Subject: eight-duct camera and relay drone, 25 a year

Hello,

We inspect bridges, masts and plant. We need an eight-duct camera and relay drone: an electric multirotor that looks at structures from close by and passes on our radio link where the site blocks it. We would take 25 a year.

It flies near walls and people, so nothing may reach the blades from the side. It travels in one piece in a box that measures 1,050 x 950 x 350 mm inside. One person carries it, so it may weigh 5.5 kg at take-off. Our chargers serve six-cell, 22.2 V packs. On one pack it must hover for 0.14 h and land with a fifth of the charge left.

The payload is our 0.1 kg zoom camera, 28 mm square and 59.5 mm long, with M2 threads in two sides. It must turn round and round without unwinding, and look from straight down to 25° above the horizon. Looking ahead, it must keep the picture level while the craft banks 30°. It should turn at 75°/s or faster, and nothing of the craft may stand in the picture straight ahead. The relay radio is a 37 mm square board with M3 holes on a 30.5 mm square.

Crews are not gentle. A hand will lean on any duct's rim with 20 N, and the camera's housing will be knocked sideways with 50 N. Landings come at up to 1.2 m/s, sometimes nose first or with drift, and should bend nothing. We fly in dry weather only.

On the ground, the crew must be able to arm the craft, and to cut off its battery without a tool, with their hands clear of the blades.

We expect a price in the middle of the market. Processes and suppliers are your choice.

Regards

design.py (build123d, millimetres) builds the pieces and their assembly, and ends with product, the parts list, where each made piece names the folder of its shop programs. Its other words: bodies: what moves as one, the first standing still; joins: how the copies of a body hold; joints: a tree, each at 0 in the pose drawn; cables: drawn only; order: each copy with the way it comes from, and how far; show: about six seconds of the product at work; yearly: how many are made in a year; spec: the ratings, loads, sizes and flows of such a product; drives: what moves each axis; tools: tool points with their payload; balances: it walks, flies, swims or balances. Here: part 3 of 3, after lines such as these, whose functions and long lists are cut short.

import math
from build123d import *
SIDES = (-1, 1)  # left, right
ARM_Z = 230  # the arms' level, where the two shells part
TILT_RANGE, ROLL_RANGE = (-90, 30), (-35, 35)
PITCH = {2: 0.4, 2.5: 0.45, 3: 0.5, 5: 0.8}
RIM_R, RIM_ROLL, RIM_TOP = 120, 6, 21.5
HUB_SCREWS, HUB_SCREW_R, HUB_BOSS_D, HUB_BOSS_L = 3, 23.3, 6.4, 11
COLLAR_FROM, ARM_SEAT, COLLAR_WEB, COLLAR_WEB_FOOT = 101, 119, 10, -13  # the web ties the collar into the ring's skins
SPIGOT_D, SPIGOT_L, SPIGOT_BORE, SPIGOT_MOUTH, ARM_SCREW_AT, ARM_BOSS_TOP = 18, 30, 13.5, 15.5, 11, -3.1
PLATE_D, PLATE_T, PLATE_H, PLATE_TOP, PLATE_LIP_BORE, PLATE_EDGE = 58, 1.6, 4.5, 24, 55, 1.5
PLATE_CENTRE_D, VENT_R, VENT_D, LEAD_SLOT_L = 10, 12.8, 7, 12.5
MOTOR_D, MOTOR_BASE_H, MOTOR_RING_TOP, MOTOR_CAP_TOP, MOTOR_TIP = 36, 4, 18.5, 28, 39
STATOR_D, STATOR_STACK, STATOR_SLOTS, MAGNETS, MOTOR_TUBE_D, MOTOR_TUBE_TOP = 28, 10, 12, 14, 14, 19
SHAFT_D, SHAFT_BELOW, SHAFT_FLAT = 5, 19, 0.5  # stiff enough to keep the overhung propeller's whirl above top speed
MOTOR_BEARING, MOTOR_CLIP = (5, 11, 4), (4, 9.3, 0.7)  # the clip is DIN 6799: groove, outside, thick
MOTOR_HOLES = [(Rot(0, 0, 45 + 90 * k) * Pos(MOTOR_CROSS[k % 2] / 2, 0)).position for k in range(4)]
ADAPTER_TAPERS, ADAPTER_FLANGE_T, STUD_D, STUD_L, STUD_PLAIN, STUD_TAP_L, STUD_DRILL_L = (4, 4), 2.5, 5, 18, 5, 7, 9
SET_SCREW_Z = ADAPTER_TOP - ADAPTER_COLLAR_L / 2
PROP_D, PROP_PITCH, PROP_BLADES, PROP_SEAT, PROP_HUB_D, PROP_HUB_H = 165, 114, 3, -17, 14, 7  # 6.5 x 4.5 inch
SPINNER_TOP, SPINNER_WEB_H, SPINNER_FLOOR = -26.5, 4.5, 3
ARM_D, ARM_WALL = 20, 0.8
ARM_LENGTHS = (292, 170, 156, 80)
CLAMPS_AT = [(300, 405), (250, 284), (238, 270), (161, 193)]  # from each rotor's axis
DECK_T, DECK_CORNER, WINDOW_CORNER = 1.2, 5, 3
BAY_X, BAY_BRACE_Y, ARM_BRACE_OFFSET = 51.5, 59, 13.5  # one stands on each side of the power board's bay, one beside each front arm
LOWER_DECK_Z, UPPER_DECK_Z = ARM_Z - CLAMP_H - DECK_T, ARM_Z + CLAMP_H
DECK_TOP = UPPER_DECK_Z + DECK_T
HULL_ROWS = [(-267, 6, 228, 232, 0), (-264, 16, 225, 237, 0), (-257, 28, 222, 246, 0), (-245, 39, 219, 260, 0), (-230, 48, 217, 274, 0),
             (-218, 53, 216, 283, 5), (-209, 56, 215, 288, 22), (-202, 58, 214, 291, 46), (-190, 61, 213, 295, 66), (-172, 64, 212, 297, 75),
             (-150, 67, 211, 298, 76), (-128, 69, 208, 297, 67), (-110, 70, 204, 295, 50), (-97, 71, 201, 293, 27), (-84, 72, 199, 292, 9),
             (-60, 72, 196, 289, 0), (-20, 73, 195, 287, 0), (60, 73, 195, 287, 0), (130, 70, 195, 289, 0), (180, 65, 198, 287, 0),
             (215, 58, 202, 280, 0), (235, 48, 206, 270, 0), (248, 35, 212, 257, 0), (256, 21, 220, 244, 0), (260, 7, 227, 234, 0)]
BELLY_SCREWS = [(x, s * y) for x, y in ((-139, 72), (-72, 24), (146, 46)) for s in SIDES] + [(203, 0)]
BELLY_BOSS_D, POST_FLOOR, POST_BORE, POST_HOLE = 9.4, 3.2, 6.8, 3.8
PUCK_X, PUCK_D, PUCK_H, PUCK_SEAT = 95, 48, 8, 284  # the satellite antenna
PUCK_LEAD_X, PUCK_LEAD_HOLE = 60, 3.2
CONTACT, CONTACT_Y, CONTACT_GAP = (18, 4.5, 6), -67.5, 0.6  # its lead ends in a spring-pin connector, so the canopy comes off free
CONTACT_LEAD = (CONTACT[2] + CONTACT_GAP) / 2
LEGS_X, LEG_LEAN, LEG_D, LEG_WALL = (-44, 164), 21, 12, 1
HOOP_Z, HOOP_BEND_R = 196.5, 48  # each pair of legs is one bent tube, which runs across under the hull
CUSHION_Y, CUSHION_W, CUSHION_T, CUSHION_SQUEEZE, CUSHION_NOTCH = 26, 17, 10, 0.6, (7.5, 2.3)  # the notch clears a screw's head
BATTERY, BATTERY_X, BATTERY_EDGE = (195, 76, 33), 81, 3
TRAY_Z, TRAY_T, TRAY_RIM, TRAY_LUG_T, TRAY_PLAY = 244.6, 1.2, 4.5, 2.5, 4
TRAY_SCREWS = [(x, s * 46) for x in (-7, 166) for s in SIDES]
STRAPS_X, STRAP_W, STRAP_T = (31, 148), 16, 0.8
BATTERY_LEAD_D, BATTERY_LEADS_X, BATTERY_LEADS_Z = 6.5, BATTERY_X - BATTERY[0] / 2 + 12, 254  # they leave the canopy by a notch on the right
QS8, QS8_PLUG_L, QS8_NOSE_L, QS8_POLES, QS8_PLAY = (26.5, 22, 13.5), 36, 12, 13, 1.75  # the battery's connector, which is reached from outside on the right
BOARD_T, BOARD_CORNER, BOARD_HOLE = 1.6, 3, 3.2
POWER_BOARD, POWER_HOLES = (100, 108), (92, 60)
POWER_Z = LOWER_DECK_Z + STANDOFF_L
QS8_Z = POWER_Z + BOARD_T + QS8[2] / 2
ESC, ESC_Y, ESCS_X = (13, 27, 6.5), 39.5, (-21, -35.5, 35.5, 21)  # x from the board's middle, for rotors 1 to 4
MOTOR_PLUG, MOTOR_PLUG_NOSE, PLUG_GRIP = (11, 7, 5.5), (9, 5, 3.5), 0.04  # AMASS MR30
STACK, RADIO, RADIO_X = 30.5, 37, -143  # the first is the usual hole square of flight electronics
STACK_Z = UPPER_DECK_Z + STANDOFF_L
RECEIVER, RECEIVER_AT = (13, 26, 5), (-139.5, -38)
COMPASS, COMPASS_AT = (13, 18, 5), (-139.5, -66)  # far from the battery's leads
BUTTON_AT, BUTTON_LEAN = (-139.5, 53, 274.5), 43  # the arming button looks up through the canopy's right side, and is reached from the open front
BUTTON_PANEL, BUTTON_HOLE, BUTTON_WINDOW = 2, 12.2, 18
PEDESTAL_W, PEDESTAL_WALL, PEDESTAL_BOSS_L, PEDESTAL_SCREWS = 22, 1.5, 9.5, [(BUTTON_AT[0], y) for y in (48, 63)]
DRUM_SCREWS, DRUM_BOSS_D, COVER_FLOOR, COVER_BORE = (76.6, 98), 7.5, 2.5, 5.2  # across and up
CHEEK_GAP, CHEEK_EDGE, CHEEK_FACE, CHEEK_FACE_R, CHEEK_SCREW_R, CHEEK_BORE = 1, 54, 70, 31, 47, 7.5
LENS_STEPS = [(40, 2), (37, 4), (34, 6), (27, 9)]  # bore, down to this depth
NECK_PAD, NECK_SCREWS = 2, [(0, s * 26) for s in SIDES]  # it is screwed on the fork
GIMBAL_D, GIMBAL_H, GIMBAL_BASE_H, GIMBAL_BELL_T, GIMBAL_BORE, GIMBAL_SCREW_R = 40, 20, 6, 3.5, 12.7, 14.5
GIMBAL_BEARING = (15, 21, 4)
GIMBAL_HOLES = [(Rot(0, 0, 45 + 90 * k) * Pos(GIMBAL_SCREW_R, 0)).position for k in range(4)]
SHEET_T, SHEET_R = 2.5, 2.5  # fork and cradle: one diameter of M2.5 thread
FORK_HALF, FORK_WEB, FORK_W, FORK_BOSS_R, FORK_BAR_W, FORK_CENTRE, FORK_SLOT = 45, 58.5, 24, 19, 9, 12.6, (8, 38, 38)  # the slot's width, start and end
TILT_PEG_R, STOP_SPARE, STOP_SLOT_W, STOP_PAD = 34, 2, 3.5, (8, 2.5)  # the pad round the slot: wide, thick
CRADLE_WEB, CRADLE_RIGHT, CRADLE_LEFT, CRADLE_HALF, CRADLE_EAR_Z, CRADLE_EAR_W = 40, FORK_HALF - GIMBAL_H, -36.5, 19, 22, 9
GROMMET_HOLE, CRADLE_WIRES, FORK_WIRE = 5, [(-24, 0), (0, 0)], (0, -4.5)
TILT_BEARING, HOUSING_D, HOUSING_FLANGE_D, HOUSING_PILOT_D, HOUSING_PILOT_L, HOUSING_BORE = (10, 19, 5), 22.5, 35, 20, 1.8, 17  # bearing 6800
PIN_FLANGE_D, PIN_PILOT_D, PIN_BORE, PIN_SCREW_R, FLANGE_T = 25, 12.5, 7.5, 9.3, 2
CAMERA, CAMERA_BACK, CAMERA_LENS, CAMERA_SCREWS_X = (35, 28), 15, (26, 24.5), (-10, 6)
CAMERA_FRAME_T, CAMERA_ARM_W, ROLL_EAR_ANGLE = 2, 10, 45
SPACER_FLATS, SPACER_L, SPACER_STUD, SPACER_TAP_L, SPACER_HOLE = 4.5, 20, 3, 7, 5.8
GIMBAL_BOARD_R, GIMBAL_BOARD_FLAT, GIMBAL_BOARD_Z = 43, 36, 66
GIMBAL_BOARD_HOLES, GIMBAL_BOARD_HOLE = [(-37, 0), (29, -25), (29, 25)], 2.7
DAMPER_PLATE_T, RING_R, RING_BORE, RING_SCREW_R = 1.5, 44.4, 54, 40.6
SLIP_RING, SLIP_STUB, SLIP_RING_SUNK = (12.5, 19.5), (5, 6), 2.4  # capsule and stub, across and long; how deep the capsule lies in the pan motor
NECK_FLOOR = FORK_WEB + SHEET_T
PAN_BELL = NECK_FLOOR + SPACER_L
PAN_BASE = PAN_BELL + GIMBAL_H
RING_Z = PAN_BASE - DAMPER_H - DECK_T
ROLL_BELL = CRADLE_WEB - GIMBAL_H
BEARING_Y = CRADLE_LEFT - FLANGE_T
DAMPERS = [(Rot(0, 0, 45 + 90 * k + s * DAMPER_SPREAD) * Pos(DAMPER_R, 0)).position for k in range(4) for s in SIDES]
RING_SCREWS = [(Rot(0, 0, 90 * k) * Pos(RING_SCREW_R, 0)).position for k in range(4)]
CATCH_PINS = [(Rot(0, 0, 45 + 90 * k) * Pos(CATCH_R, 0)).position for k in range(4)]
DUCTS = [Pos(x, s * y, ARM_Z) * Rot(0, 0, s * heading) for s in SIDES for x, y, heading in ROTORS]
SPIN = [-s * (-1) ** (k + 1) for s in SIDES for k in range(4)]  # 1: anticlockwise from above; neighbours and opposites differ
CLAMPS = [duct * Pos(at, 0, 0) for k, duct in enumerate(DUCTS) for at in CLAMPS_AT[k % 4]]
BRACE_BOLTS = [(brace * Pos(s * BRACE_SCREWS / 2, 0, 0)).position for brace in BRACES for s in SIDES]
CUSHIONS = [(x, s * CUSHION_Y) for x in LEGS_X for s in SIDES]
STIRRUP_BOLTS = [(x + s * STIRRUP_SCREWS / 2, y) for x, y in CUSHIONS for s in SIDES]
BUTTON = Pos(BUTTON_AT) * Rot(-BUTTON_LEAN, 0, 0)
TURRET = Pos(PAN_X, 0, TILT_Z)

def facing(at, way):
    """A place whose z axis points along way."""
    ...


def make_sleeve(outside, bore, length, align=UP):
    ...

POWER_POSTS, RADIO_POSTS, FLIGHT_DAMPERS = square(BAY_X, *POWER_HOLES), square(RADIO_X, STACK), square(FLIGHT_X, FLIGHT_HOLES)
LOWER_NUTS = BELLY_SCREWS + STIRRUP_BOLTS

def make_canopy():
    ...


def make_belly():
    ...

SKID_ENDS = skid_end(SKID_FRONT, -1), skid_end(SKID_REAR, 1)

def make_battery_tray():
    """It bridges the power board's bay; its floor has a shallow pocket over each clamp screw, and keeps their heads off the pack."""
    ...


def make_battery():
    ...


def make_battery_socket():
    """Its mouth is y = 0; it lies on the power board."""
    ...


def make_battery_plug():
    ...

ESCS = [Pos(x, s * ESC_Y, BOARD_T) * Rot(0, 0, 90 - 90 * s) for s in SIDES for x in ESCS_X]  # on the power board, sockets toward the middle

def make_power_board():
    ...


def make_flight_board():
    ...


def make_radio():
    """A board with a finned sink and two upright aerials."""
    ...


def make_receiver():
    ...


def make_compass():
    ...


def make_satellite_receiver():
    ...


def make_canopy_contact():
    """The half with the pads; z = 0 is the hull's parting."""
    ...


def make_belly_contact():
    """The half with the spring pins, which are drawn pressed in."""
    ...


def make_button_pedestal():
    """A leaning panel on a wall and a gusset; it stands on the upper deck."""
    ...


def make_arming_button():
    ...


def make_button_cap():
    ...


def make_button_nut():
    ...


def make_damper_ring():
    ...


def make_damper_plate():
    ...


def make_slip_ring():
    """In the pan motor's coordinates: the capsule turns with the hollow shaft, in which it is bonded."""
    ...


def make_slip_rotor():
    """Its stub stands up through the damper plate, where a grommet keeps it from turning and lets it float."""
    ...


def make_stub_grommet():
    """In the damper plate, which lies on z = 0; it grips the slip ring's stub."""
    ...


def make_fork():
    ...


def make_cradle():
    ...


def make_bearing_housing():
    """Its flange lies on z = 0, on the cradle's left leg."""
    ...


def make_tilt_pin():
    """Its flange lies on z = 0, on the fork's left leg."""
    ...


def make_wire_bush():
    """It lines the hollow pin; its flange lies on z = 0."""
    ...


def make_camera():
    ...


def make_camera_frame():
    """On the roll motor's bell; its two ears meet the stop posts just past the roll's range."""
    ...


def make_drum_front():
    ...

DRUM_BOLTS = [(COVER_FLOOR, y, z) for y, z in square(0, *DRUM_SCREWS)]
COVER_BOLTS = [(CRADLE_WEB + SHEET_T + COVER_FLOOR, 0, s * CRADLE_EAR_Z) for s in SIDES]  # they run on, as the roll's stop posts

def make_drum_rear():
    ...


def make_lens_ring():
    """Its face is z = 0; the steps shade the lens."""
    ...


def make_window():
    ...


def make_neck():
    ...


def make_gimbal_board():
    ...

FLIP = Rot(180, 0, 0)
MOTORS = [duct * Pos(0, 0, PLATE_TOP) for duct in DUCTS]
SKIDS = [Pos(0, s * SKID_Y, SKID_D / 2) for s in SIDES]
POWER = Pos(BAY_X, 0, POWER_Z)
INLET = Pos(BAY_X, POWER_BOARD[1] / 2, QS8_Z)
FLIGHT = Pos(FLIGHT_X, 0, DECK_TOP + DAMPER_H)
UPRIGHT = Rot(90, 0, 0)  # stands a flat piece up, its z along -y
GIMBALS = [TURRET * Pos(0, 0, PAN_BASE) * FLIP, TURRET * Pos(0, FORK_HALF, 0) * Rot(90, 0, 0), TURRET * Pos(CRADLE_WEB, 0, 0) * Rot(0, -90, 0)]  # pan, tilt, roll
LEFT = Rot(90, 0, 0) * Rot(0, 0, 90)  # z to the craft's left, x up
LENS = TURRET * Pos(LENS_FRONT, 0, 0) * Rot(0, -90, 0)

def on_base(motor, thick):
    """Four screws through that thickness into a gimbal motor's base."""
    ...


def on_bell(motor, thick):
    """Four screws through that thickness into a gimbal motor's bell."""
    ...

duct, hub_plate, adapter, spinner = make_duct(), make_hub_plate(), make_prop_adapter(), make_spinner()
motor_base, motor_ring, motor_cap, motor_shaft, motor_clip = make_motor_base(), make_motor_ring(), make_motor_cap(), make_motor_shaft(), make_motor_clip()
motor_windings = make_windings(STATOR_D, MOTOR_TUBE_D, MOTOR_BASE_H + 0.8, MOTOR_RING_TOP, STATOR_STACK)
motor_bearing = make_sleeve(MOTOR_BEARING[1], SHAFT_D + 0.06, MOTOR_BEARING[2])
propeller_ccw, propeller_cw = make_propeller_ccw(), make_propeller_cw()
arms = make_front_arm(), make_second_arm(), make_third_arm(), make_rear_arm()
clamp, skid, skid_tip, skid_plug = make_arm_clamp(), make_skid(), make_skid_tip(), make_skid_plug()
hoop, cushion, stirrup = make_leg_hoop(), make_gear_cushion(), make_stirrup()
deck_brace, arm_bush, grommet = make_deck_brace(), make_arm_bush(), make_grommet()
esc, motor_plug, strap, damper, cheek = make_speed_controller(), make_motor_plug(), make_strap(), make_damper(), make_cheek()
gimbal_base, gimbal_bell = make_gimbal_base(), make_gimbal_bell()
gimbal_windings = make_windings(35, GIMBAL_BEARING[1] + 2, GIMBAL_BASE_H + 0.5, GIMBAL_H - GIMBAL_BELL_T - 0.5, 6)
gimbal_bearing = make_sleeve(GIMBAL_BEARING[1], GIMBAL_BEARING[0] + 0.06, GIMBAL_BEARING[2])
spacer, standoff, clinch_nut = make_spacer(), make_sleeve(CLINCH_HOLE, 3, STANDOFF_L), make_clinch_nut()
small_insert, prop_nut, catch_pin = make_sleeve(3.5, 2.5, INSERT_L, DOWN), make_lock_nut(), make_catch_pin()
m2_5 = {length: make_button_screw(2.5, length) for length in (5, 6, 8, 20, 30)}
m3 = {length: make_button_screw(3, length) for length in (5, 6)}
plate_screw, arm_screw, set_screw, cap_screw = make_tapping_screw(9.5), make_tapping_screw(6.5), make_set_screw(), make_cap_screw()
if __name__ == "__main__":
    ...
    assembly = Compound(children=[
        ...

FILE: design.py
        *[Pos(p.X, p.Y, LOWER_DECK_Z) * FLIP * cap_screw for p in BRACE_BOLTS],  # Brace screw
        *[Pos(p.X, p.Y, DECK_TOP) * cap_screw for p in BRACE_BOLTS],  # Brace screw
        *[Pos(x, y, LOWER_DECK_Z + DECK_T) * clinch_nut for x, y in LOWER_NUTS],  # Clinch nut
        *[Pos(x, y, UPPER_DECK_Z) * FLIP * clinch_nut for x, y in TRAY_SCREWS],  # Clinch nut
        *[Pos(x, y, LOWER_DECK_Z) * standoff for x, y in POWER_POSTS],  # Standoff
        *[Pos(x, y, UPPER_DECK_Z) * standoff for x, y in RADIO_POSTS],  # Standoff
        *[place * Pos(ARM_SEAT, 0, 0) * arms[0] for place in DUCTS[0::4]],  # Front arm
        *[place * Pos(ARM_SEAT, 0, 0) * arms[1] for place in DUCTS[1::4]],  # Second arm
        *[place * Pos(ARM_SEAT, 0, 0) * arms[2] for place in DUCTS[2::4]],  # Third arm
        *[place * Pos(ARM_SEAT, 0, 0) * arms[3] for place in DUCTS[3::4]],  # Rear arm
        *[place * Pos(ARM_SEAT + ARM_LENGTHS[k % 4], 0, 0) * Rot(0, 90, 0) * arm_bush for k, place in enumerate(DUCTS)],  # Arm bush
        *[place * Pos(ARM_SEAT + ARM_SCREW_AT, 0, -ARM_D / 2) * FLIP * arm_screw for place in DUCTS],  # Arm screw
        *[place * duct for place in DUCTS],  # Duct
        *[place * hub_plate for place in MOTORS],  # Hub plate
        *[place * hole * plate_screw for place in MOTORS for hole in PolarLocations(HUB_SCREW_R, HUB_SCREWS, 60)],  # Plate screw
        *[place * motor_base for place in MOTORS],  # Motor base
        *[place * motor_windings for place in MOTORS],  # Motor windings
        *[place * Pos(0, 0, z) * motor_bearing for place in MOTORS for z in (0, MOTOR_TUBE_TOP - MOTOR_BEARING[2])],  # Motor bearing
        *[place * motor_ring for place in MOTORS],  # Motor magnet ring
        *[place * motor_cap for place in MOTORS],  # Motor cap
        *[place * motor_shaft for place in MOTORS],  # Motor shaft
        *[place * motor_clip for place in MOTORS],  # Motor clip
        *[place * Pos(p.X, p.Y, -PLATE_T) * FLIP * m3[5] for place in MOTORS for p in MOTOR_HOLES],  # Motor screw
        *[place * adapter for place in DUCTS],  # Prop adapter
        *[place * Pos(SHAFT_D / 2 - SHAFT_FLAT + 4, 0, SET_SCREW_Z) * Rot(0, 90, 0) * set_screw for place in DUCTS],  # Set screw
        *[place * Pos(0, 0, PROP_SEAT) * propeller_ccw for place, spin in zip(DUCTS, SPIN) if spin > 0],  # Propeller CCW
        *[place * Pos(0, 0, PROP_SEAT) * propeller_cw for place, spin in zip(DUCTS, SPIN) if spin < 0],  # Propeller CW
        *[place * Pos(0, 0, PROP_SEAT - PROP_HUB_H) * FLIP * prop_nut for place in DUCTS],  # Prop nut
        *[place * spinner for place in DUCTS],  # Spinner
        *[place * Pos(0, 0, PROP_SEAT - STUD_L - SPINNER_FLOOR) * FLIP * m2_5[8] for place in DUCTS],  # Spinner screw
        Pos(0, 0, 0) * make_belly(),  # Belly-1
        *[Pos(x, y, LOWER_DECK_Z - POST_FLOOR) * FLIP * m3[6] for x, y in BELLY_SCREWS],  # Shell screw
        Pos(PUCK_LEAD_X, CONTACT_Y, ARM_Z) * make_belly_contact(),  # Belly contact-1
        Pos(0, 0, 0) * make_canopy(),  # Canopy-1
        Pos(PUCK_LEAD_X, CONTACT_Y, ARM_Z) * make_canopy_contact(),  # Canopy contact-1
        Pos(PUCK_X, 0, PUCK_SEAT) * make_satellite_receiver(),  # Satellite receiver-1
        *[place * skid for place in SKIDS],  # Skid
        *[place * SKID_ENDS[0] * skid_tip for place in SKIDS],  # Skid tip
        *[place * SKID_ENDS[1] * skid_plug for place in SKIDS],  # Skid plug
        *[Pos(x, 0, 0) * hoop for x in LEGS_X],  # Leg hoop
        *[Pos(x, y + CUSHION_T / 2, HOOP_Z) * UPRIGHT * cushion for x, y in CUSHIONS],  # Gear cushion
        *[Pos(x, y, HOOP_Z) * stirrup for x, y in CUSHIONS],  # Stirrup
        *[Pos(x, y, LOWER_DECK_Z - POST_FLOOR) * FLIP * m3[6] for x, y in STIRRUP_BOLTS],  # Stirrup screw
        POWER * make_power_board(),  # Power board-1
        *[POWER * place * esc for place in ESCS],  # Speed controller
        *[POWER * place * motor_plug for place in ESCS],  # Motor plug
        FLIGHT * make_flight_board(),  # Flight controller-1
        Pos(RADIO_X, 0, STACK_Z) * make_radio(),  # Relay radio-1
        *[Pos(x, y, POWER_Z + BOARD_T) * m3[6] for x, y in POWER_POSTS],  # Board screw
        *[Pos(x, y, STACK_Z + BOARD_T) * m3[6] for x, y in RADIO_POSTS],  # Board screw
        Pos(*RECEIVER_AT, DECK_TOP) * make_receiver(),  # Control receiver-1
        Pos(*COMPASS_AT, DECK_TOP) * make_compass(),  # Compass-1
        Pos(0, 0, 0) * make_button_pedestal(),  # Button pedestal-1
        *[Pos(x, y, UPPER_DECK_Z) * FLIP * plate_screw for x, y in PEDESTAL_SCREWS],  # Pedestal screw
        BUTTON * make_arming_button(),  # Arming button-1
        BUTTON * make_button_cap(),  # Button cap-1
        BUTTON * make_button_nut(),  # Button nut-1
        Pos(0, 0, 0) * make_battery_tray(),  # Battery tray-1
        INLET * make_battery_socket(),  # Battery socket-1
        *[Pos(x, y, DECK_TOP + TRAY_LUG_T) * m3[6] for x, y in TRAY_SCREWS],  # Tray screw
        Pos(BATTERY_X, 0, TRAY_Z + TRAY_T) * make_battery(),  # Battery-1
        INLET * make_battery_plug(),  # Battery plug-1
        *[Pos(x, 0, TRAY_Z) * strap for x in STRAPS_X],  # Strap
        TURRET * Pos(0, 0, RING_Z) * make_damper_ring(),  # Damper ring-1
        *[TURRET * Pos(p.X, p.Y, RING_Z) * small_insert for p in RING_SCREWS],  # Insert
        *[TURRET * Pos(p.X, p.Y, RING_Z + DECK_T) * m2_5[5] for p in RING_SCREWS],  # Ring screw
        *[TURRET * Pos(p.X, p.Y, RING_Z + DECK_T) * damper for p in DAMPERS],  # Damper
        *[Pos(x, y, DECK_TOP) * damper for x, y in FLIGHT_DAMPERS],  # Damper
        TURRET * Pos(0, 0, PAN_BASE) * make_damper_plate(),  # Damper plate-1
        *[TURRET * Pos(p.X, p.Y, RING_Z + DECK_T) * catch_pin for p in CATCH_PINS],  # Catch pin
        *[TURRET * Pos(p.X, p.Y, RING_Z) * FLIP * cap_screw for p in CATCH_PINS],  # Catch screw
        TURRET * Pos(0, 0, PAN_BASE) * make_stub_grommet(),  # Stub grommet-1
        GIMBALS[0] * make_slip_ring(),  # Slip ring-1
        GIMBALS[0] * make_slip_rotor(),  # Slip ring rotor-1
        *[place * gimbal_base for place in GIMBALS],  # Gimbal motor base
        *[place * gimbal_windings for place in GIMBALS],  # Gimbal motor windings
        *[place * Pos(0, 0, z) * gimbal_bearing for place in GIMBALS for z in (2, GIMBAL_H - GIMBAL_BELL_T - 0.5 - GIMBAL_BEARING[2])],  # Gimbal motor bearing
        *[place * gimbal_bell for place in GIMBALS],  # Gimbal motor bell
        *[place * m2_5[5] for place in on_base(GIMBALS[0], DAMPER_PLATE_T)],  # Pan base screw
        *[place * spacer for place in on_bell(GIMBALS[0], 0)],  # Spacer
        *[place * m2_5[8] for place in on_bell(GIMBALS[0], SPACER_L + SHEET_T)],  # Pan bell screw
        TURRET * make_neck(),  # Neck-1
        *[TURRET * Pos(x, y, GIMBAL_BOARD_Z) * small_insert for x, y in GIMBAL_BOARD_HOLES],  # Insert
        TURRET * Pos(0, 0, GIMBAL_BOARD_Z) * make_gimbal_board(),  # Gimbal board-1
        *[TURRET * Pos(x, y, GIMBAL_BOARD_Z + BOARD_T) * m2_5[5] for x, y in GIMBAL_BOARD_HOLES],  # Neck screw
        *[TURRET * Pos(x, y, NECK_FLOOR + NECK_PAD) * m2_5[5] for x, y in NECK_SCREWS],  # Neck screw
        TURRET * make_fork(),  # Fork-1
        *[TURRET * facing((x, FORK_HALF, z), (0, 1, 0)) * grommet for x, z in [FORK_WIRE]],  # Grommet
        *[place * m2_5[6] for place in on_base(GIMBALS[1], SHEET_T)],  # Tilt base screw
        *[place * m2_5[5] for place in on_bell(GIMBALS[1], SHEET_T)],  # Tilt bell screw
        TURRET * Pos(0, -FORK_HALF - SHEET_T, 0) * LEFT * make_tilt_pin(),  # Tilt pin-1
        TURRET * Pos(0, -FORK_HALF - SHEET_T - FLANGE_T, 0) * LEFT * make_wire_bush(),  # Wire bush-1
        *[TURRET * Pos(0, -FORK_HALF - SHEET_T - FLANGE_T, s * PIN_SCREW_R) * LEFT * m2_5[5] for s in SIDES],  # Pin screw
        TURRET * Pos(TILT_PEG_R, -FORK_HALF - SHEET_T, 0) * LEFT * m2_5[8],  # Tilt stop screw-1
        *[TURRET * Rot(0, 0, turn) * cheek for turn in (180, 0)],  # Cheek
        *[TURRET * facing((x * CHEEK_SCREW_R, s * (FORK_HALF + SHEET_T + COVER_FLOOR), 0), (0, s, 0)) * m2_5[5] for s in SIDES for x in SIDES],  # Cheek screw
        TURRET * make_cradle(),  # Cradle-1
        *[TURRET * facing((CRADLE_WEB, *at), (1, 0, 0)) * grommet for at in CRADLE_WIRES],  # Grommet
        TURRET * Pos(0, CRADLE_LEFT, 0) * LEFT * make_bearing_housing(),  # Bearing housing-1
        *[TURRET * Pos(0, BEARING_Y, s * GIMBAL_SCREW_R) * LEFT * m2_5[5] for s in SIDES],  # Housing screw
        TURRET * Pos(0, BEARING_Y, 0) * LEFT * make_sleeve(TILT_BEARING[1], 13.3, TILT_BEARING[2]),  # Tilt bearing outer ring-1
        TURRET * Pos(0, BEARING_Y, 0) * LEFT * make_sleeve(12.9, TILT_BEARING[0], TILT_BEARING[2]),  # Tilt bearing inner ring-1
        *[place * m2_5[6] for place in on_base(GIMBALS[2], SHEET_T)],  # Roll base screw
        *[place * m2_5[5] for place in on_bell(GIMBALS[2], CAMERA_FRAME_T)],  # Roll bell screw

        TURRET * make_camera_frame(),  # Camera frame-1
        TURRET * make_camera(),  # Camera-1
        *[TURRET * facing((x, s * (CAMERA[1] / 2 + CAMERA_FRAME_T), 0), (0, s, 0)) * cap_screw for s in SIDES for x in CAMERA_SCREWS_X],  # Camera screw
        TURRET * make_drum_rear(),  # Drum rear-1
        *[TURRET * facing(at, (1, 0, 0)) * m2_5[30] for at in COVER_BOLTS],  # Roll stop screw
        TURRET * make_drum_front(),  # Drum front-1
        *[TURRET * facing((0, y, z), (1, 0, 0)) * small_insert for _, y, z in DRUM_BOLTS],  # Insert
        *[TURRET * facing(at, (1, 0, 0)) * m2_5[6] for at in DRUM_BOLTS],  # Drum screw
        LENS * make_lens_ring(),  # Lens ring-1
        LENS * Pos(0, 0, -LENS_STEPS[-1][1]) * make_window(),  # Window-1
    ])


# ================================================================ product
X, Y, Z = (1, 0, 0), (0, 1, 0), (0, 0, 1)
BACK_X, BACK_Y, BACK_Z = (-1, 0, 0), (0, -1, 0), (0, 0, -1)
CARBON, GREY, BLACK_ANODISED = "#2a2822 paint", "#7b7984 paint", "#242220 anodised"
ROTOR_MOTOR = "brushless outrunner 2810, 1100 rpm/V, 22.2 V 450 W, 5 mm through shaft"
GIMBAL_MOTOR = "brushless gimbal motor 4008, 12 V 5 W, hollow shaft, with magnetic encoder"
SLIP_RING_UNIT = "capsule slip ring 12.5 mm, 12 ways, 2 A"
PUSH_BUTTON = "panel push button 12 mm, latching, flush, 2 A, lit 3.3 V"
ROTOR_NAMES = [f"{side} rotor {k}" for side in ("left", "right") for k in range(1, 5)]
ARM_NAMES = [f"{arm} arm-{side}" for side in (1, 2) for arm in ("Front", "Second", "Third", "Rear")]
PROP_NAMES = [f"Propeller {'CCW' if spin > 0 else 'CW'}-{SPIN[:k + 1].count(spin)}" for k, spin in enumerate(SPIN)]
CLAMP_COUNT, NUT_COUNT = len(CLAMPS), len(LOWER_NUTS)


def copies(name, first, last=None):
    return [f"{name}-{k}" for k in range(first, (last or first) + 1)]


def each(k, count, *names):
    """The copies of the k-th unit, which has count of each of these pieces."""
    return [copy for name in names for copy in copies(name, k * count + 1, (k + 1) * count)]


def point(place, *at):
    return [round(v, 2) for v in (place * Pos(*at)).position]


def way(place, *along):
    return [round(v, 4) for v in (place * Pos(*along)).position - place.position]


def put(names, source=None, travel=20, **words):
    return {"put": names if isinstance(names, list) else [names], **({"from": list(source), "travel": travel} if source else {}), **words}


def made(folder, material, finish):
    return {"folder": folder, "material": material, "finish": finish}


def unit(name, finish, material, grams, **words):
    return {"bought": name, "finish": finish, "material": material, "grams": grams, **words}


def tapped(d, places, start, end):
    return [{"male": False, "d": d, "pitch": PITCH[d], "from": [round(x, 3), round(y, 3), start], "to": [round(x, 3), round(y, 3), end]} for x, y, *_ in places]


def cable(d, finish, *stations):
    return {"d": d, "finish": finish, "through": [[body, list(at), list(along)] for body, at, along in stations]}


def rotor_steps(k):
    duct = DUCTS[k]
    motor = each(k, 1, "Motor base", "Motor windings", "Motor magnet ring", "Motor cap", "Motor shaft", "Motor clip") + each(k, 2, "Motor bearing")
    return [{"group": f"drive {k + 1}", "steps": [put(motor), put(each(k, 1, "Hub plate"), BACK_Z, 25), put(each(k, 4, "Motor screw"), BACK_Z, 25),
                                                  put(each(k, 1, "Prop adapter"), BACK_Z, 25), put(each(k, 1, "Set screw"), way(duct, *X), 10)]},
            {"group": f"duct {k + 1}", "steps": [put(each(k, 1, "Duct")), put(ARM_NAMES[k], way(duct, *X), SPIGOT_L + 10), put(each(k, 1, "Arm screw"), BACK_Z, 12),
                                                 put(f"@drive {k + 1}", Z, 70), put(each(k, 3, "Plate screw"), Z, 40), put(each(k, 1, "Arm bush"), way(duct, *X), 8), put(PROP_NAMES[k], BACK_Z, 30),
                                                 put(each(k, 1, "Prop nut"), BACK_Z), put(each(k, 1, "Spinner"), BACK_Z, 30), put(each(k, 1, "Spinner screw"), BACK_Z, 30)]},
            put(f"@duct {k + 1}", way(duct, *BACK_X), ARM_SEAT + ARM_LENGTHS[k % 4] - CLAMPS_AT[k % 4][0] + 30), put(each(k, 1, "Peg screw"), Z, 10), put(each(k, 2, "Pinch screw"), Z, 25)]


def gimbal_motor(k):
    return each(k, 1, "Gimbal motor base", "Gimbal motor windings", "Gimbal motor bell") + each(k, 2, "Gimbal motor bearing")


AISLE = [[((-28, 6.5, 232), (1, -0.4, 0)), ((-4, 3, 234), X), ((12, 3, 234), X)], [((-0.5, 5.5, 228.5), X)], [((103.5, 2.5, 229.5), BACK_X)], [((146, 3, 235), BACK_X), ((91, 3, 235), BACK_X)]]  # right side, from the arm's end to the plug


def phase_leads(k):
    """Three 18 AWG ETFE wires in a sleeve: down through the hub, the hollow vane, the spigot and the arm, and along the aisle between the decks to the plug."""
    duct, side, along = DUCTS[k], SIDES[k // 4], way(DUCTS[k], *X)
    return cable(4, "black rubber", ("frame", point(duct, VENT_R, 0, PLATE_TOP + MOTOR_BASE_H), BACK_Z), ("frame", point(duct, VENT_R, 0, PLATE_TOP - 1), BACK_Z),
                 *[("frame", point(duct, x, 0, z), along) for x, z in ((26, 10), (COLLAR_FROM, 2), (ARM_SEAT + SPIGOT_L, 2), (ARM_SEAT + ARM_LENGTHS[k % 4], 0))],
                 *[("frame", (x, side * y, z), (u, side * v, w)) for (x, y, z), (u, v, w) in AISLE[k % 4]],
                 ("frame", point(POWER * ESCS[k], 0, -ESC[1] / 2 - MOTOR_PLUG[1], ESC[2] / 2), (0, side, 0)))


def in_turret(body, at, along):
    return body, point(TURRET, *at), along


SOCKET_TOP, SOCKET_OUT = BOARD_T + 4.25, 25.5  # upright JST GH sockets, and their distance from the flight controller's middle
FLIGHT_SOCKETS = {"signals": (SOCKET_OUT, 7.5), "supply": (SOCKET_OUT, -9.5), "radio": (-SOCKET_OUT, 8), "turret": (-SOCKET_OUT, -7), "button": (-10, SOCKET_OUT),
                  "compass": (-11, -SOCKET_OUT), "receiver": (0, -SOCKET_OUT), "satellite": (11, -SOCKET_OUT)}
POWER_SOCKETS = {"signals": (0, -5), "supply": (0, -13)}
GIMBAL_SOCKETS = {"slip ring": (-24, 4.5), "supply": (-25.5, -9.5), "tilt": (0, 31), "roll": (-6.5, -31), "camera": (7.1, -31)}
GIMBAL_PLUG_Z, STUB_TOP = GIMBAL_BOARD_Z + BOARD_T + 2.1, PAN_BASE - SLIP_RING_SUNK + SLIP_STUB[1]


def flight_socket(name):
    return "frame", point(FLIGHT, *FLIGHT_SOCKETS[name], SOCKET_TOP), BACK_Z


def harness(name, y):
    """From the power board forward between the decks, up through the edge trim, and in a slack loop to the flight controller."""
    socket = point(POWER, *POWER_SOCKETS[name], SOCKET_TOP)
    return cable(3, "grey rubber", ("frame", socket, Z), ("frame", (BAY_X - 11, socket[1], 239), BACK_X), ("frame", (0, y, 239), BACK_X), ("frame", (-27, y, 239), BACK_X), ("frame", (-38, y, 250), Z),
                 ("frame", (-52, FLIGHT_SOCKETS[name][1], 272), BACK_X), flight_socket(name))


def battery_lead(side, colour):
    """8 AWG: out through the canopy's notch, and round in a loop to the plug."""
    start, end, turn = BATTERY_LEADS_X - side * (BATTERY_LEAD_D / 2 + 0.5), BAY_X + side * QS8_POLES / 2, POWER_BOARD[1] / 2 + QS8_PLUG_L
    return cable(BATTERY_LEAD_D, colour, ("frame", (start, BATTERY[1] / 2, BATTERY_LEADS_Z), Y), ("frame", (start, turn, BATTERY_LEADS_Z), Y),
                 ("frame", ((start + end) / 2, turn + (end - start) / 2 + 3, (BATTERY_LEADS_Z + QS8_Z) / 2), (end - start, 0, QS8_Z - BATTERY_LEADS_Z)), ("frame", (end, turn, QS8_Z), BACK_Y))


def through_pin(name, x, *inside):
    """From the gimbal board down the fork's left leg, and through the hollow pin into the drum; its crimped contacts go into their plug after threading."""
    return cable(2.5, "black rubber", in_turret("pan", (GIMBAL_SOCKETS[name][0], -33.5, GIMBAL_PLUG_Z), BACK_Y), in_turret("pan", (x, -45.5, 57), BACK_Z), in_turret("pan", (x, -52.5, 36), (0, -0.4, -1)),
                 in_turret("pan", (x, -61.5, 11), BACK_Z), in_turret("pan", (x, -51, 0), Y), in_turret("pan", (x, -37, 0), Y), *inside)


product = {
    "name": "Eight-duct camera and relay drone",
    "yearly": 25,
    "pieces": {
        "Lower deck": made("lower_deck", "aluminium 6061-T6", BLACK_ANODISED),
        "Upper deck": made("upper_deck", "aluminium 6061-T6", BLACK_ANODISED),
        "Deck brace": made("deck_brace", "aluminium 6061-T6", "aluminium"),
        "Plug brace": made("plug_brace", "aluminium 6061-T6", "aluminium"),
        "Arm clamp": made("arm_clamp", "aluminium 6061-T6", "aluminium"),
        **{f"{name} arm": made(f"{name.lower()}_arm", "aluminium 6061-T6", BLACK_ANODISED) for name in ("Front", "Second", "Third", "Rear")},
        "Arm bush": made("arm_bush", "PA12", "light grey plastic"),
        "Duct": made("duct", "PA12", CARBON),
        "Hub plate": made("hub_plate", "aluminium 6061-T6", "#7a6f88 anodised"),
        "Prop adapter": made("prop_adapter", "aluminium 7075-T6", "aluminium"),
        "Spinner": made("spinner", "PA12", CARBON),
        "Belly": made("belly", "PA12", CARBON),
        "Canopy": made("canopy", "PA12", CARBON),
        "Skid": made("skid", "aluminium 6061-T6", CARBON),
        "Leg hoop": made("leg_hoop", "aluminium 6061-T6", CARBON),
        "Gear cushion": made("gear_cushion", "rubber EPDM", "black rubber"),
        "Stirrup": made("stirrup", "PA12", CARBON),
        "Skid tip": made("skid_tip", "PA12", CARBON),
        "Skid plug": made("skid_plug", "PA12", CARBON),
        "Battery tray": made("battery_tray", "PA12", "light grey plastic"),
        "Button pedestal": made("button_pedestal", "PA12", CARBON),
        "Power board": made("power_board", "FR4", "green"),
        "Flight controller": made("flight_controller", "FR4", "green"),
        "Gimbal board": made("gimbal_board", "FR4", "green"),
        "Damper ring": made("damper_ring", "aluminium 6061-T6", "aluminium"),
        "Damper plate": made("damper_plate", "aluminium 6061-T6", "aluminium"),
        "Catch pin": made("catch_pin", "aluminium 7075-T6", "aluminium"),
        "Neck": made("neck", "PA12", GREY),
        "Fork": made("fork", "aluminium 5052-H32", "aluminium"),
        "Cheek": made("cheek", "PA12", GREY),
        "Tilt pin": made("tilt_pin", "aluminium 7075-T6", "aluminium"),
        "Wire bush": made("wire_bush", "PA12", "light grey plastic"),
        "Cradle": made("cradle", "aluminium 5052-H32", "aluminium"),
        "Bearing housing": made("bearing_housing", "aluminium 6061-T6", "aluminium"),
        "Camera frame": made("camera_frame", "PA12", "light grey plastic"),
        "Drum front": made("drum_front", "PA12", GREY),
        "Drum rear": made("drum_rear", "PA12", GREY),
        "Lens ring": made("lens_ring", "aluminium 6061-T6", "#4a4852 anodised"),
        "Motor base": unit(ROTOR_MOTOR, BLACK_ANODISED, "aluminium", 9, threads=tapped(3, MOTOR_HOLES, 0, MOTOR_BASE_H)),
        "Motor windings": unit(ROTOR_MOTOR, "copper", "copper", 23),
        "Motor bearing": unit(ROTOR_MOTOR, "steel", "steel", 1.5),
        "Motor magnet ring": unit(ROTOR_MOTOR, "black paint", "steel", 17),
        "Motor cap": unit(ROTOR_MOTOR, "#d8b83e anodised", "aluminium", 6),
        "Motor shaft": unit(ROTOR_MOTOR, "steel", "steel", 8.7),
        "Motor clip": unit(ROTOR_MOTOR, "blackened steel", "steel", 0.2),
        "Propeller CCW": unit("propeller 6.5 x 4.5 inch, three blades, anticlockwise", "black plastic", "PA6-GF30", 6),
        "Propeller CW": unit("propeller 6.5 x 4.5 inch, three blades, clockwise", "black plastic", "PA6-GF30", 6),
        "Speed controller": unit("brushless speed controller 30 A, 2 to 6 cells, DShot with telemetry, solder pins, MR30 socket", "black plastic", "FR4", 7),
        "Motor plug": unit("plug AMASS MR30, three poles, 30 A", "yellow plastic", "PA6", 1.5),
        "Battery": unit("lithium polymer battery 6S 22.2 V 10 Ah, 15 C, 30 C burst, with balance lead", "dark blue plastic", "PVC", 1080),
        "Battery plug": unit("plug QS8-S, anti-spark, 8 mm contacts, 110 A, 180 A peak", "black plastic", "PA6", 22),
        "Battery socket": unit("socket QS8, right-angle board type, 8 mm contacts, 110 A, 180 A peak", "black plastic", "PA6", 16),
        "Strap": unit("hook and loop battery strap 16 x 300", "black fabric", "fabric", 4, flexible=True),
        "Canopy contact": unit("spring-pin connector, four ways, 2 A, half with pads", "black plastic", "PA6", 1),
        "Belly contact": unit("spring-pin connector, four ways, 2 A, half with pins", "black plastic", "PA6", 1),
        "Relay radio": unit("video and data relay radio 5.8 GHz, 12 V 6 W, with two aerials", BLACK_ANODISED, "aluminium", 32),
        "Control receiver": unit("control receiver 2.4 GHz, 5 V 0.5 W, with aerial", "black plastic", "ABS", 4),
        "Satellite receiver": unit("GNSS receiver with antenna, 5 V 0.5 W", "black plastic", "ABS", 24),
        "Compass": unit("three-axis compass module, I2C, 5 V 0.05 W", "black plastic", "ABS", 2),
        "Arming button": unit(PUSH_BUTTON, "stainless steel", "stainless steel", 5, threads=[{"male": True, "d": 12, "pitch": 0.75, "from": [0, 0, 0], "to": [0, 0, -12]}]),
        "Button cap": unit(PUSH_BUTTON, "stainless steel", "stainless steel", 0.8),
        "Button nut": unit(PUSH_BUTTON, "nickel", "nickel brass", 1.1, threads=[{"male": False, "d": 12, "pitch": 0.75, "from": [0, 0, -BUTTON_PANEL], "to": [0, 0, -BUTTON_PANEL - 3]}]),
        "Damper": unit("gimbal damper ball 12 x 9, 100 g", "black rubber", "silicone", 0.8),
        "Slip ring": unit(SLIP_RING_UNIT, "black plastic", "ABS", 7),
        "Slip ring rotor": unit(SLIP_RING_UNIT, "black plastic", "ABS", 2),
        "Gimbal motor base": unit(GIMBAL_MOTOR, BLACK_ANODISED, "aluminium", 16, threads=tapped(2.5, GIMBAL_HOLES, 0, 4.5)),
        "Gimbal motor windings": unit(GIMBAL_MOTOR, "copper", "copper", 21),
        "Gimbal motor bearing": unit(GIMBAL_MOTOR, "steel", "steel", 3.3),
        "Gimbal motor bell": unit(GIMBAL_MOTOR, BLACK_ANODISED, "aluminium", 24, threads=tapped(2.5, GIMBAL_HOLES, GIMBAL_H, GIMBAL_H - GIMBAL_BELL_T)),
        "Spacer": unit("male-female hexagon standoff M2.5 x 20 + 3, 4.5 across flats, aluminium", "aluminium", "aluminium", 0.9,
                       threads=[{"male": True, "d": 2.5, "pitch": PITCH[2.5], "from": [0, 0, 0], "to": [0, 0, -SPACER_STUD]}, *tapped(2.5, [(0, 0)], SPACER_L, SPACER_L - SPACER_TAP_L)]),
        "Camera": unit("block camera 1080p with zoom lens and gyro, 12 V 3 W", "black plastic", "aluminium", 90,
                       threads=[{"male": False, "d": 2, "pitch": PITCH[2], "from": [x, s * CAMERA[1] / 2, 0], "to": [x, s * (CAMERA[1] / 2 - 4), 0]} for x in CAMERA_SCREWS_X for s in SIDES]),
        "Window": unit("glass window 30 x 1.5, coated", "clear", "glass", 2.7),
        "Grommet": unit("rubber grommet for a 5 mm hole, 5 x 3, 2.5 mm panel", "black rubber", "rubber", 0.1),
        "Stub grommet": unit("rubber grommet AN931-3-5, bore 4.8, groove 8 x 1.5", "black rubber", "rubber", 0.4),
        "Edge trim": unit("rubber edge channel for 1.2 mm sheet, cut 83 long", "black rubber", "rubber", 0.5),
        "Tilt bearing outer ring": {"bought": "BEARING 6800"},
        "Tilt bearing inner ring": {"bought": "BEARING 6800"},
        # Every screw that has no lock nut and doesn't cut its own thread in nylon gets medium threadlocker; no join names it
        **{name: {"bought": size} for size, names in {
            "ISO7380 M2.5x5": ("Clamp screw", "Ring screw", "Pan base screw", "Neck screw", "Tilt bell screw", "Cheek screw", "Roll bell screw", "Pin screw", "Housing screw"),
            "ISO7380 M2.5x6": ("Tilt base screw", "Roll base screw", "Drum screw"),
            "ISO7380 M2.5x8": ("Spinner screw", "Pan bell screw", "Tilt stop screw"), "ISO7380 M2.5x20": ("Pinch screw",), "ISO7380 M2.5x30": ("Roll stop screw",),
            "ISO7380 M3x5": ("Motor screw",), "ISO7380 M3x6": ("Board screw", "Tray screw", "Shell screw", "Stirrup screw"),
            "ISO4762 M2x5": ("Peg screw", "Brace screw", "Camera screw", "Catch screw"), "ISO4026 M3x4": ("Set screw",), "TAPPING 2.9x6.5": ("Arm screw",), "TAPPING 2.9x9.5": ("Plate screw", "Pedestal screw"),
            "ISO7040 M5": ("Prop nut",), "CLINCH M3": ("Clinch nut",), "STANDOFF M3x6": ("Standoff",), "INSERT M2.5x4": ("Insert",)}.items() for name in names},
    },
    "bodies": {
        "frame": ["Lower deck-1"],
        **{name: each(k, 1, "Motor magnet ring", "Motor cap", "Motor shaft", "Motor clip", "Prop adapter", "Set screw", "Prop nut", "Spinner", "Spinner screw") + [PROP_NAMES[k]] for k, name in enumerate(ROTOR_NAMES)},
        "pan": each(0, 1, "Fork", "Neck", "Gimbal motor bell", "Slip ring", "Gimbal board", "Tilt pin", "Wire bush", "Tilt stop screw", "Tilt bearing inner ring", "Grommet")
        + each(1, 1, "Gimbal motor base", "Gimbal motor windings") + each(1, 2, "Gimbal motor bearing") + each(0, 2, "Cheek", "Pin screw") + each(0, 5, "Neck screw")
        + each(0, 4, "Spacer", "Pan bell screw", "Tilt base screw", "Cheek screw") + copies("Insert", 5, 7),
        "tilt": each(0, 1, "Cradle", "Bearing housing", "Tilt bearing outer ring", "Drum rear", "Drum front", "Lens ring", "Window") + each(1, 1, "Gimbal motor bell") + copies("Grommet", 2, 3)
        + each(2, 1, "Gimbal motor base", "Gimbal motor windings") + each(2, 2, "Gimbal motor bearing") + each(0, 2, "Housing screw", "Roll stop screw")
        + each(0, 4, "Tilt bell screw", "Roll base screw", "Drum screw") + copies("Insert", 8, 11),
        "roll": ["Camera frame-1", "Camera-1", "Gimbal motor bell-3"] + each(0, 4, "Roll bell screw", "Camera screw"),
        "button": ["Button cap-1"],
    },
    "joins": [
        *[[clamp, arm, "clamp"] for k, arm in enumerate(ARM_NAMES) for clamp in each(k, 2, "Arm clamp")],
        *[[copy, arm, "glue"] for k, arm in enumerate(ARM_NAMES) for copy in each(k, 1, "Duct", "Arm bush")],  # epoxy; the arm screw clocks the duct while it cures, and backs it up
        *[[copy, "Lower deck-1", "press"] for copy in copies("Clinch nut", 1, NUT_COUNT) + copies("Standoff", 1, 4)],  # clinched in a press
        *[[copy, "Upper deck-1", "press"] for copy in copies("Clinch nut", NUT_COUNT + 1, NUT_COUNT + 4) + copies("Standoff", 5, 8)],
        *[[copy, host, "press"] for first, last, host in ((1, 4, "Belly-1"), (5, 7, "Neck-1"), (8, 11, "Drum front-1")) for copy in copies("Insert", first, last)],  # knurled, melted in
        ["Canopy-1", "Belly-1", "snap"], ["Canopy contact-1", "Canopy-1", "glue"], ["Belly contact-1", "Belly-1", "glue"],
        *[[hoop, skid, "weld"] for hoop in copies("Leg hoop", 1, 2) for skid in copies("Skid", 1, 2)],  # filler 4643; the four are then treated back to T6 in one piece, before tips, plugs and cushions
        *[[copy, f"Skid-{k + 1}", "glue"] for k in range(2) for copy in each(k, 1, "Skid tip", "Skid plug")],
        *[[copy, f"Leg hoop-{k + 1}", "press"] for k in range(2) for copy in each(k, 2, "Gear cushion")],
        *[[copy, "Power board-1", "solder"] for copy in copies("Speed controller", 1, 8) + ["Battery socket-1"]],
        *[[*each(k, 1, "Motor plug", "Speed controller"), "press"] for k in range(8)],  # these plugs and the next are held by their sprung contacts, and pull out by hand
        ["Battery plug-1", "Battery socket-1", "press"],
        *[[strap, held, "tie"] for strap in copies("Strap", 1, 2) for held in ("Battery-1", "Battery tray-1")],  # drawn through a buckle and closed by hook and loop
        *[[copy, host, "glue"] for copy, host in (("Control receiver-1", "Upper deck-1"), ("Compass-1", "Upper deck-1"), ("Satellite receiver-1", "Canopy-1"))],  # double-sided foam tape
        ["Edge trim-1", "Upper deck-1", "snap"],
        *[[copy, plate, "snap"] for copy in copies("Damper", 1, 8) for plate in ("Damper ring-1", "Damper plate-1")],
        *[[copy, plate, "snap"] for copy in copies("Damper", 9, 12) for plate in ("Upper deck-1", "Flight controller-1")],
        ["Slip ring-1", "Gimbal motor bell-1", "glue"], ["Stub grommet-1", "Damper plate-1", "snap"], ["Slip ring rotor-1", "Stub grommet-1", "press"],
        ["Tilt bearing outer ring-1", "Bearing housing-1", "press"], ["Wire bush-1", "Tilt pin-1", "glue"],
        ["Grommet-1", "Fork-1", "snap"], *[[copy, "Cradle-1", "snap"] for copy in copies("Grommet", 2, 3)],
        ["Lens ring-1", "Drum front-1", "glue"], ["Window-1", "Lens ring-1", "glue"],
    ],
    "joints": [
        *[{"name": name, "type": "hinge", "on": "frame", "moves": name, "at": point(motor, 0, 0, 0), "axis": [0, 0, 1]} for name, motor in zip(ROTOR_NAMES, MOTORS)],
        {"name": "pan", "type": "hinge", "on": "frame", "moves": "pan", "at": point(TURRET, 0, 0, PAN_BELL), "axis": [0, 0, 1]},
        {"name": "tilt", "type": "hinge", "on": "pan", "moves": "tilt", "at": point(TURRET, 0, 0, 0), "axis": [0, 1, 0], "range": list(TILT_RANGE)},
        {"name": "roll", "type": "hinge", "on": "tilt", "moves": "roll", "at": point(TURRET, ROLL_BELL, 0, 0), "axis": [1, 0, 0], "range": list(ROLL_RANGE)},
        {"name": "arming", "type": "slide", "on": "frame", "moves": "button", "at": point(BUTTON, 0, 0, 1.5), "axis": way(BUTTON, *BACK_Z), "range": [0, 1.5]},
    ],
    "drives": [
        *[{"joint": name, "by": each(k, 1, "Motor windings", "Motor magnet ring"), "rated": 0.11, "peak": 0.16, "speed": 18700 * 6} for k, name in enumerate(ROTOR_NAMES)],
        *[{"joint": name, "by": each(k, 1, "Gimbal motor windings", "Gimbal motor bell"), "rated": 0.08, "peak": 0.1, "speed": 90} for k, name in enumerate(("pan", "tilt", "roll"))],
    ],
    "tools": [{"on": "Camera-1", "at": point(TURRET, CAMERA_BACK - (CAMERA[0] + CAMERA_LENS[1]) / 2, 0, 0), "payload_kg": 0.1}],
    "balances": True,  # it flies; at rest it stands on its skids
    # Rails: 22.2 V from the battery through the QS8 plug to the power board: 56 A in hover, 150 A at the peak. The plug is the isolator:
    #        it goes in last, from outside, and is pulled without a tool. A 30 A fuse lies before each speed controller and a 3 A fuse before each converter.
    #        The pack has no cut-off, which would drop the craft: the flight controller reads its voltage by a divider on the power board, and its current
    #        from the speed controllers' telemetry, and lands at 21 V. A balancing charger fills it outside.
    #        12 V 2.5 A and 5 V 0.6 A from the power board's two converters, by the supply harness; 3.3 V 0.2 A from a regulator on the flight controller
    #        and from a converter on the gimbal board. Each unit's socket on the flight controller has a resettable fuse, so a pinched lead takes out only that unit.
    # Rotor motors (19 A peak): each has its 30 A speed controller on the power board, and three phase leads in one sleeve with an MR30 plug.
    #        They need no encoder or brake. The throttle, telemetry and voltage lines run in the signal harness from the power board to the flight controller.
    # Pan, tilt and roll motors (12 V, 0.4 A peak) and their encoders: one driver each on the gimbal board. The pan motor's lead comes back through
    #        the slip ring, the tilt motor's runs down the fork's right leg, the roll motor's and the camera's down the left leg and through the hollow pin.
    #        The neck is open on top while the turret is on the bench, and all its sockets are plugged there; the slip ring's two upper leads are plugged once it hangs.
    # Sensors: inertial unit and barometer on the flight controller; compass (5 V) on its own lead; satellite receiver (5 V) through the connector at the hull's parting.
    # Radios: relay radio (12 V) and control receiver (5 V), each on its own lead and serial port of the flight controller.
    # Stop: the buffer that passes the eight throttle lines needs both the arming button and the processor, which gives its leave only after it has seen the button out,
    #        and drops it at a kill command by radio. Without throttle lines the speed controllers cut the motors. The button's lamp and a sounder tell that the craft is armed.
    "cables": [
        *[phase_leads(k) for k in range(8)],
        battery_lead(-1, "black rubber"), battery_lead(1, "red rubber"), harness("signals", 2), harness("supply", -2),
        cable(2.5, "grey rubber", ("frame", (RADIO_X + 6, 8, STACK_Z + 10), Z), ("frame", (RADIO_X + 15, 8, 268), X), flight_socket("radio")),
        cable(2, "grey rubber", ("frame", (RECEIVER_AT[0] + RECEIVER[0] / 2, RECEIVER_AT[1], DECK_TOP + 2.5), X), ("frame", (-102, -32, 271), (1, 0.7, 0)), flight_socket("receiver")),
        cable(2, "grey rubber", ("frame", (COMPASS_AT[0] + COMPASS[0] / 2, COMPASS_AT[1], DECK_TOP + 2.5), X), ("frame", (-116, -52, 254), (0.3, 1, 0.8)), ("frame", (-107, -33, 266), (0.4, 1, 0)), flight_socket("compass")),
        cable(2, "grey rubber", ("frame", point(BUTTON, 0, 0, -23), way(BUTTON, *BACK_Z)), ("frame", (-131, 33, 253.5), (1, 0.1, 0.2)), ("frame", (-111, 30, 267), (1, -0.5, 0)), flight_socket("button")),
        cable(2.5, "dark grey rubber", ("frame", (PUCK_X - PUCK_D / 2, 0, 290), BACK_X), ("frame", (PUCK_LEAD_X, -14, 288.8), (0, -1, -0.05)), ("frame", (PUCK_LEAD_X, -38, 284.5), (0, -1, -0.35)),
              ("frame", (PUCK_LEAD_X, -58, 271.5), (0, -1, -1)), ("frame", (PUCK_LEAD_X, -81, 242), BACK_Z), ("frame", (PUCK_LEAD_X, -72.5, ARM_Z + CONTACT_LEAD), Y),
              ("frame", (PUCK_LEAD_X, CONTACT_Y - CONTACT[1] / 2, ARM_Z + CONTACT_LEAD), Y)),
        cable(2, "grey rubber", ("frame", (PUCK_LEAD_X - CONTACT[0] / 2, CONTACT_Y, ARM_Z - CONTACT_LEAD), BACK_X), ("frame", (47, CONTACT_Y + 0.5, ARM_Z - CONTACT_LEAD), (-1, 0.2, 0)), ("frame", (36, -65, 233), (-1, 0, 1.2)),
              ("frame", (22, -64.5, 248), (-1, 0.3, 0.8)), ("frame", (-10, -53, 258), (-1, 0.2, 0.1)), ("frame", (-73, -29, 268), (-1, 0.4, 0)), flight_socket("satellite")),
        cable(3.5, "grey rubber", in_turret("frame", (0.8, -0.8, STUB_TOP), Z), ("frame", (-180, -4, 266), (1, 0, 0.3)), ("frame", (-131, -6, 271), X), flight_socket("turret")),
        cable(2, "black rubber", in_turret("frame", (-1, 1.5, STUB_TOP), Z), in_turret("frame", (0, 15, PAN_BASE + 15), Y), in_turret("frame", (0, 29, PAN_BASE + 5), BACK_Z), in_turret("frame", (0, GIMBAL_D / 2, PAN_BASE - 3), BACK_Y)),
        *[cable(2.5, "grey rubber", in_turret("pan", (0, s * 1.5, PAN_BASE - SLIP_RING_SUNK - SLIP_RING[1]), BACK_Z), in_turret("pan", (-9.5, s * 3, GIMBAL_PLUG_Z + 0.5), (-1, s * 0.45, -0.2)),
                in_turret("pan", (-21.3, GIMBAL_SOCKETS[name][1], GIMBAL_PLUG_Z), BACK_X)) for s, name in zip(SIDES, ("supply", "slip ring"))],
        cable(2.5, "black rubber", in_turret("pan", (0, 33.5, GIMBAL_PLUG_Z), Y), in_turret("pan", (0, 45.5, 57), BACK_Z), in_turret("pan", (0, 52.5, 36), (0, 0.4, -1)), in_turret("pan", (0, 59.5, 7), BACK_Z),
              in_turret("pan", (0, FORK_HALF + SHEET_T + 1, FORK_WIRE[1]), BACK_Y), in_turret("pan", (0, FORK_HALF - 1.5, FORK_WIRE[1]), BACK_Y)),
        through_pin("roll", -1.4, in_turret("tilt", (10, -27, -4), (1, 0, -0.3)), in_turret("tilt", (26, -26, -12), X), in_turret("tilt", (CRADLE_WEB - 3, -17.3, -10), (0.5, 1, 0.5))),
        through_pin("camera", 1.4, in_turret("tilt", (13, -26, 2), X), in_turret("tilt", (CRADLE_WEB - 2, *CRADLE_WIRES[0]), X), in_turret("tilt", (CRADLE_WEB + 3, *CRADLE_WIRES[0]), X), in_turret("tilt", (CRADLE_WEB + 12.8, -12, 0), Y),
                    in_turret("tilt", (CRADLE_WEB + 3, *CRADLE_WIRES[1]), BACK_X), in_turret("roll", (CAMERA_BACK, 0, 0), BACK_X)),
    ],
    "order": [
        put("Lower deck-1"), put(copies("Clinch nut", 1, NUT_COUNT), Z, 8), put(copies("Standoff", 1, 4), BACK_Z, 10),
        put(copies("Arm clamp", 1, CLAMP_COUNT), Z), put(copies("Clamp screw", 1, 2 * CLAMP_COUNT), BACK_Z, 10),
        put(copies("Deck brace", 1, 3) + ["Plug brace-1"], Z, 30), put(copies("Brace screw", 1, 8), BACK_Z, 10),
        {"group": "button", "steps": [put("Button pedestal-1"), put(["Arming button-1", "Button cap-1"], way(BUTTON, *Z), 30), put("Button nut-1", way(BUTTON, *BACK_Z), 25)]},
        {"group": "upper deck", "steps": [put("Upper deck-1"), put(copies("Clinch nut", NUT_COUNT + 1, NUT_COUNT + 4), BACK_Z, 8), put(copies("Standoff", 5, 8), BACK_Z, 10), put("Edge trim-1", Z, 8),
                                          put(copies("Damper", 9, 12), Z, 10), put("Flight controller-1", Z), put("@button", Z), put(copies("Pedestal screw", 1, 2), BACK_Z, 15)]},
        put("@upper deck", Z, 30), put(copies("Clamp screw", 2 * CLAMP_COUNT + 1, 3 * CLAMP_COUNT) + copies("Brace screw", 9, 16), Z, 20),
        *[step for k in (3, 7, 2, 6, 1, 5, 0, 4) for step in rotor_steps(k)],
        {"group": "power", "steps": [put("Power board-1"), put(copies("Speed controller", 1, 8) + ["Battery socket-1"], Z, 10)]},
        put("@power", Z, 40), put(copies("Board screw", 1, 4), Z, 30),
        *[put(each(k, 4, "Motor plug"), path=[[0, -6 * s, 0], [0, 0, 25]]) for k, s in enumerate(SIDES)],
        put(["Relay radio-1", "Control receiver-1", "Compass-1"], Z), put(copies("Board screw", 5, 8), Z, 45),
        put("Battery tray-1", Z), put(copies("Tray screw", 1, 4), Z, 15),
        {"group": "mount", "steps": [put("Damper plate-1"), put(copies("Damper", 1, 8), BACK_Z, 10), put("Damper ring-1", BACK_Z, 25),
                                     put(copies("Catch pin", 1, 4), Z), put(copies("Catch screw", 1, 4), BACK_Z, 10)]},
        {"group": "belly", "steps": [put("Belly-1"), put(copies("Insert", 1, 4) + ["Belly contact-1"], Z, 15), put("@mount", Z, 20), put(copies("Ring screw", 1, 4), Z)]},
        put("@belly", BACK_Z, 70), put(copies("Shell screw", 1, len(BELLY_SCREWS)), BACK_Z, 30),
        {"group": "gear", "steps": [put("Leg hoop-1"), put(copies("Skid", 1, 2), BACK_Z), put("Leg hoop-2", Z),
                                    put(copies("Skid tip", 1, 2), way(SKID_ENDS[0], *Z)), put(copies("Skid plug", 1, 2), way(SKID_ENDS[1], *Z)), put(copies("Gear cushion", 1, 4), Z)]},
        put("@gear", BACK_Z, 40), put(copies("Stirrup", 1, 4), BACK_Z, 40), put(copies("Stirrup screw", 1, 8), BACK_Z, 40),
        {"group": "camera", "steps": [put(gimbal_motor(2)), put("Camera frame-1", BACK_X), put(copies("Roll bell screw", 1, 4), BACK_X, 40), put("Camera-1", BACK_X, 40),
                                      put(copies("Camera screw", 1, 2), BACK_Y, 10), put(copies("Camera screw", 3, 4), Y, 10)]},
        {"group": "bearing", "steps": [put("Bearing housing-1"), put(["Tilt bearing outer ring-1", "Tilt bearing inner ring-1"], BACK_Y, 10)]},
        {"group": "front cover", "steps": [put("Lens ring-1"), put("Window-1", X, 10), put("Drum front-1", X), put(copies("Insert", 8, 11), X, 10)]},
        {"group": "drum", "steps": [put("Cradle-1"), put(gimbal_motor(1), Y), put(copies("Tilt bell screw", 1, 4), BACK_Y, 12), put("@bearing", BACK_Y, 10), put(copies("Housing screw", 1, 2), BACK_Y, 10),
                                    put("@camera", BACK_X, 70), put(copies("Roll base screw", 1, 4), X, 10), put(copies("Grommet", 2, 3), X, 8), put("Drum rear-1", X, 60), put(copies("Roll stop screw", 1, 2), X, 45),
                                    put("@front cover", BACK_X, 60), put(copies("Drum screw", 1, 4), X, 45)]},
        {"group": "pan drive", "steps": [put(gimbal_motor(0)), put(["Slip ring-1", "Slip ring rotor-1"], BACK_Z, 30), put(copies("Spacer", 1, 4), BACK_Z, 10)]},
        {"group": "turret", "steps": [put("Fork-1"), put("Neck-1", Z), put(copies("Insert", 5, 7) + copies("Neck screw", 4, 5), Z), put("Gimbal board-1", Z), put(copies("Neck screw", 1, 3), Z),
                                      put("@pan drive", Z, 30), put(copies("Pan bell screw", 1, 4), BACK_Z, 30),
                                      put("@drum", BACK_Z, 90), put(copies("Tilt base screw", 1, 4), Y, 10), put("Grommet-1", Y, 8), put("Tilt pin-1", BACK_Y, 15), put("Wire bush-1", BACK_Y, 15),
                                      put(["Tilt stop screw-1"] + copies("Pin screw", 1, 2), BACK_Y, 10),
                                      put("Cheek-1", BACK_Y), put("Cheek-2", Y), put(copies("Cheek screw", 1, 2), BACK_Y, 25), put(copies("Cheek screw", 3, 4), Y, 25)]},
        put("@turret", BACK_Z, 45), put(copies("Pan base screw", 1, 4), Z, 10), put("Stub grommet-1", Z, 10),
        put("Battery-1", Z, 30), put(copies("Strap", 1, 2), in_place="tied"),
        {"group": "canopy", "steps": [put("Canopy-1"), put("Satellite receiver-1", Z), put("Canopy contact-1", BACK_Z, 10)]},
        put("@canopy", Z, 80, turn={"at": [HULL_ROWS[0][0], 0, BUTTON_AT[2]], "axis": [0, 1, 0], "angle": -5}), put("Battery plug-1", Y, 40),
    ],
    "show": [
        {"move": {"arming": 1.5}, "seconds": 0.3},
        {"move": {name: 720 * spin for name, spin in zip(ROTOR_NAMES, SPIN)}, "seconds": 1},
        *[{"move": {**{name: turns * 360 * spin for name, spin in zip(ROTOR_NAMES, SPIN)}, "pan": pan, "tilt": tilt, "roll": roll}, "seconds": 1.3, "steady": True}
          for turns, pan, tilt, roll in ((6, 70, -25, 20), (10, 0, -85, 0), (14, -70, -20, -20), (18, 0, 0, 0))],
    ],
    "spec": {"grams": 4060, "size": [930, 820, 298], "volts": 22.2, "watts": 1240, "run_hours": 0.14,
             "loads": [*[{"on": f"Hub plate-{k}", "newtons": 11.5, "way": [0, 0, 1], "at": point(MOTORS[k - 1], 0, 0, 0)} for k in (1, 4)],  # a rotor's full thrust
                       {"on": "Leg hoop-1", "newtons": 300, "way": [0, 0, -1], "at": [*CUSHIONS[1], HOOP_Z + LEG_D / 2]},  # a front cushion's share of a landing at 1.2 m/s
                       {"on": "Duct-1", "newtons": 20, "way": [0, 0, -1], "at": point(DUCTS[0], RIM_ROLL - RIM_R, 0, RIM_TOP)},  # a hand on the far rim
                       {"on": "Cheek-1", "newtons": 50, "way": [0, 1, 0], "at": point(TURRET, 0, -CHEEK_FACE, 0)}]},  # a knock on the turret
}
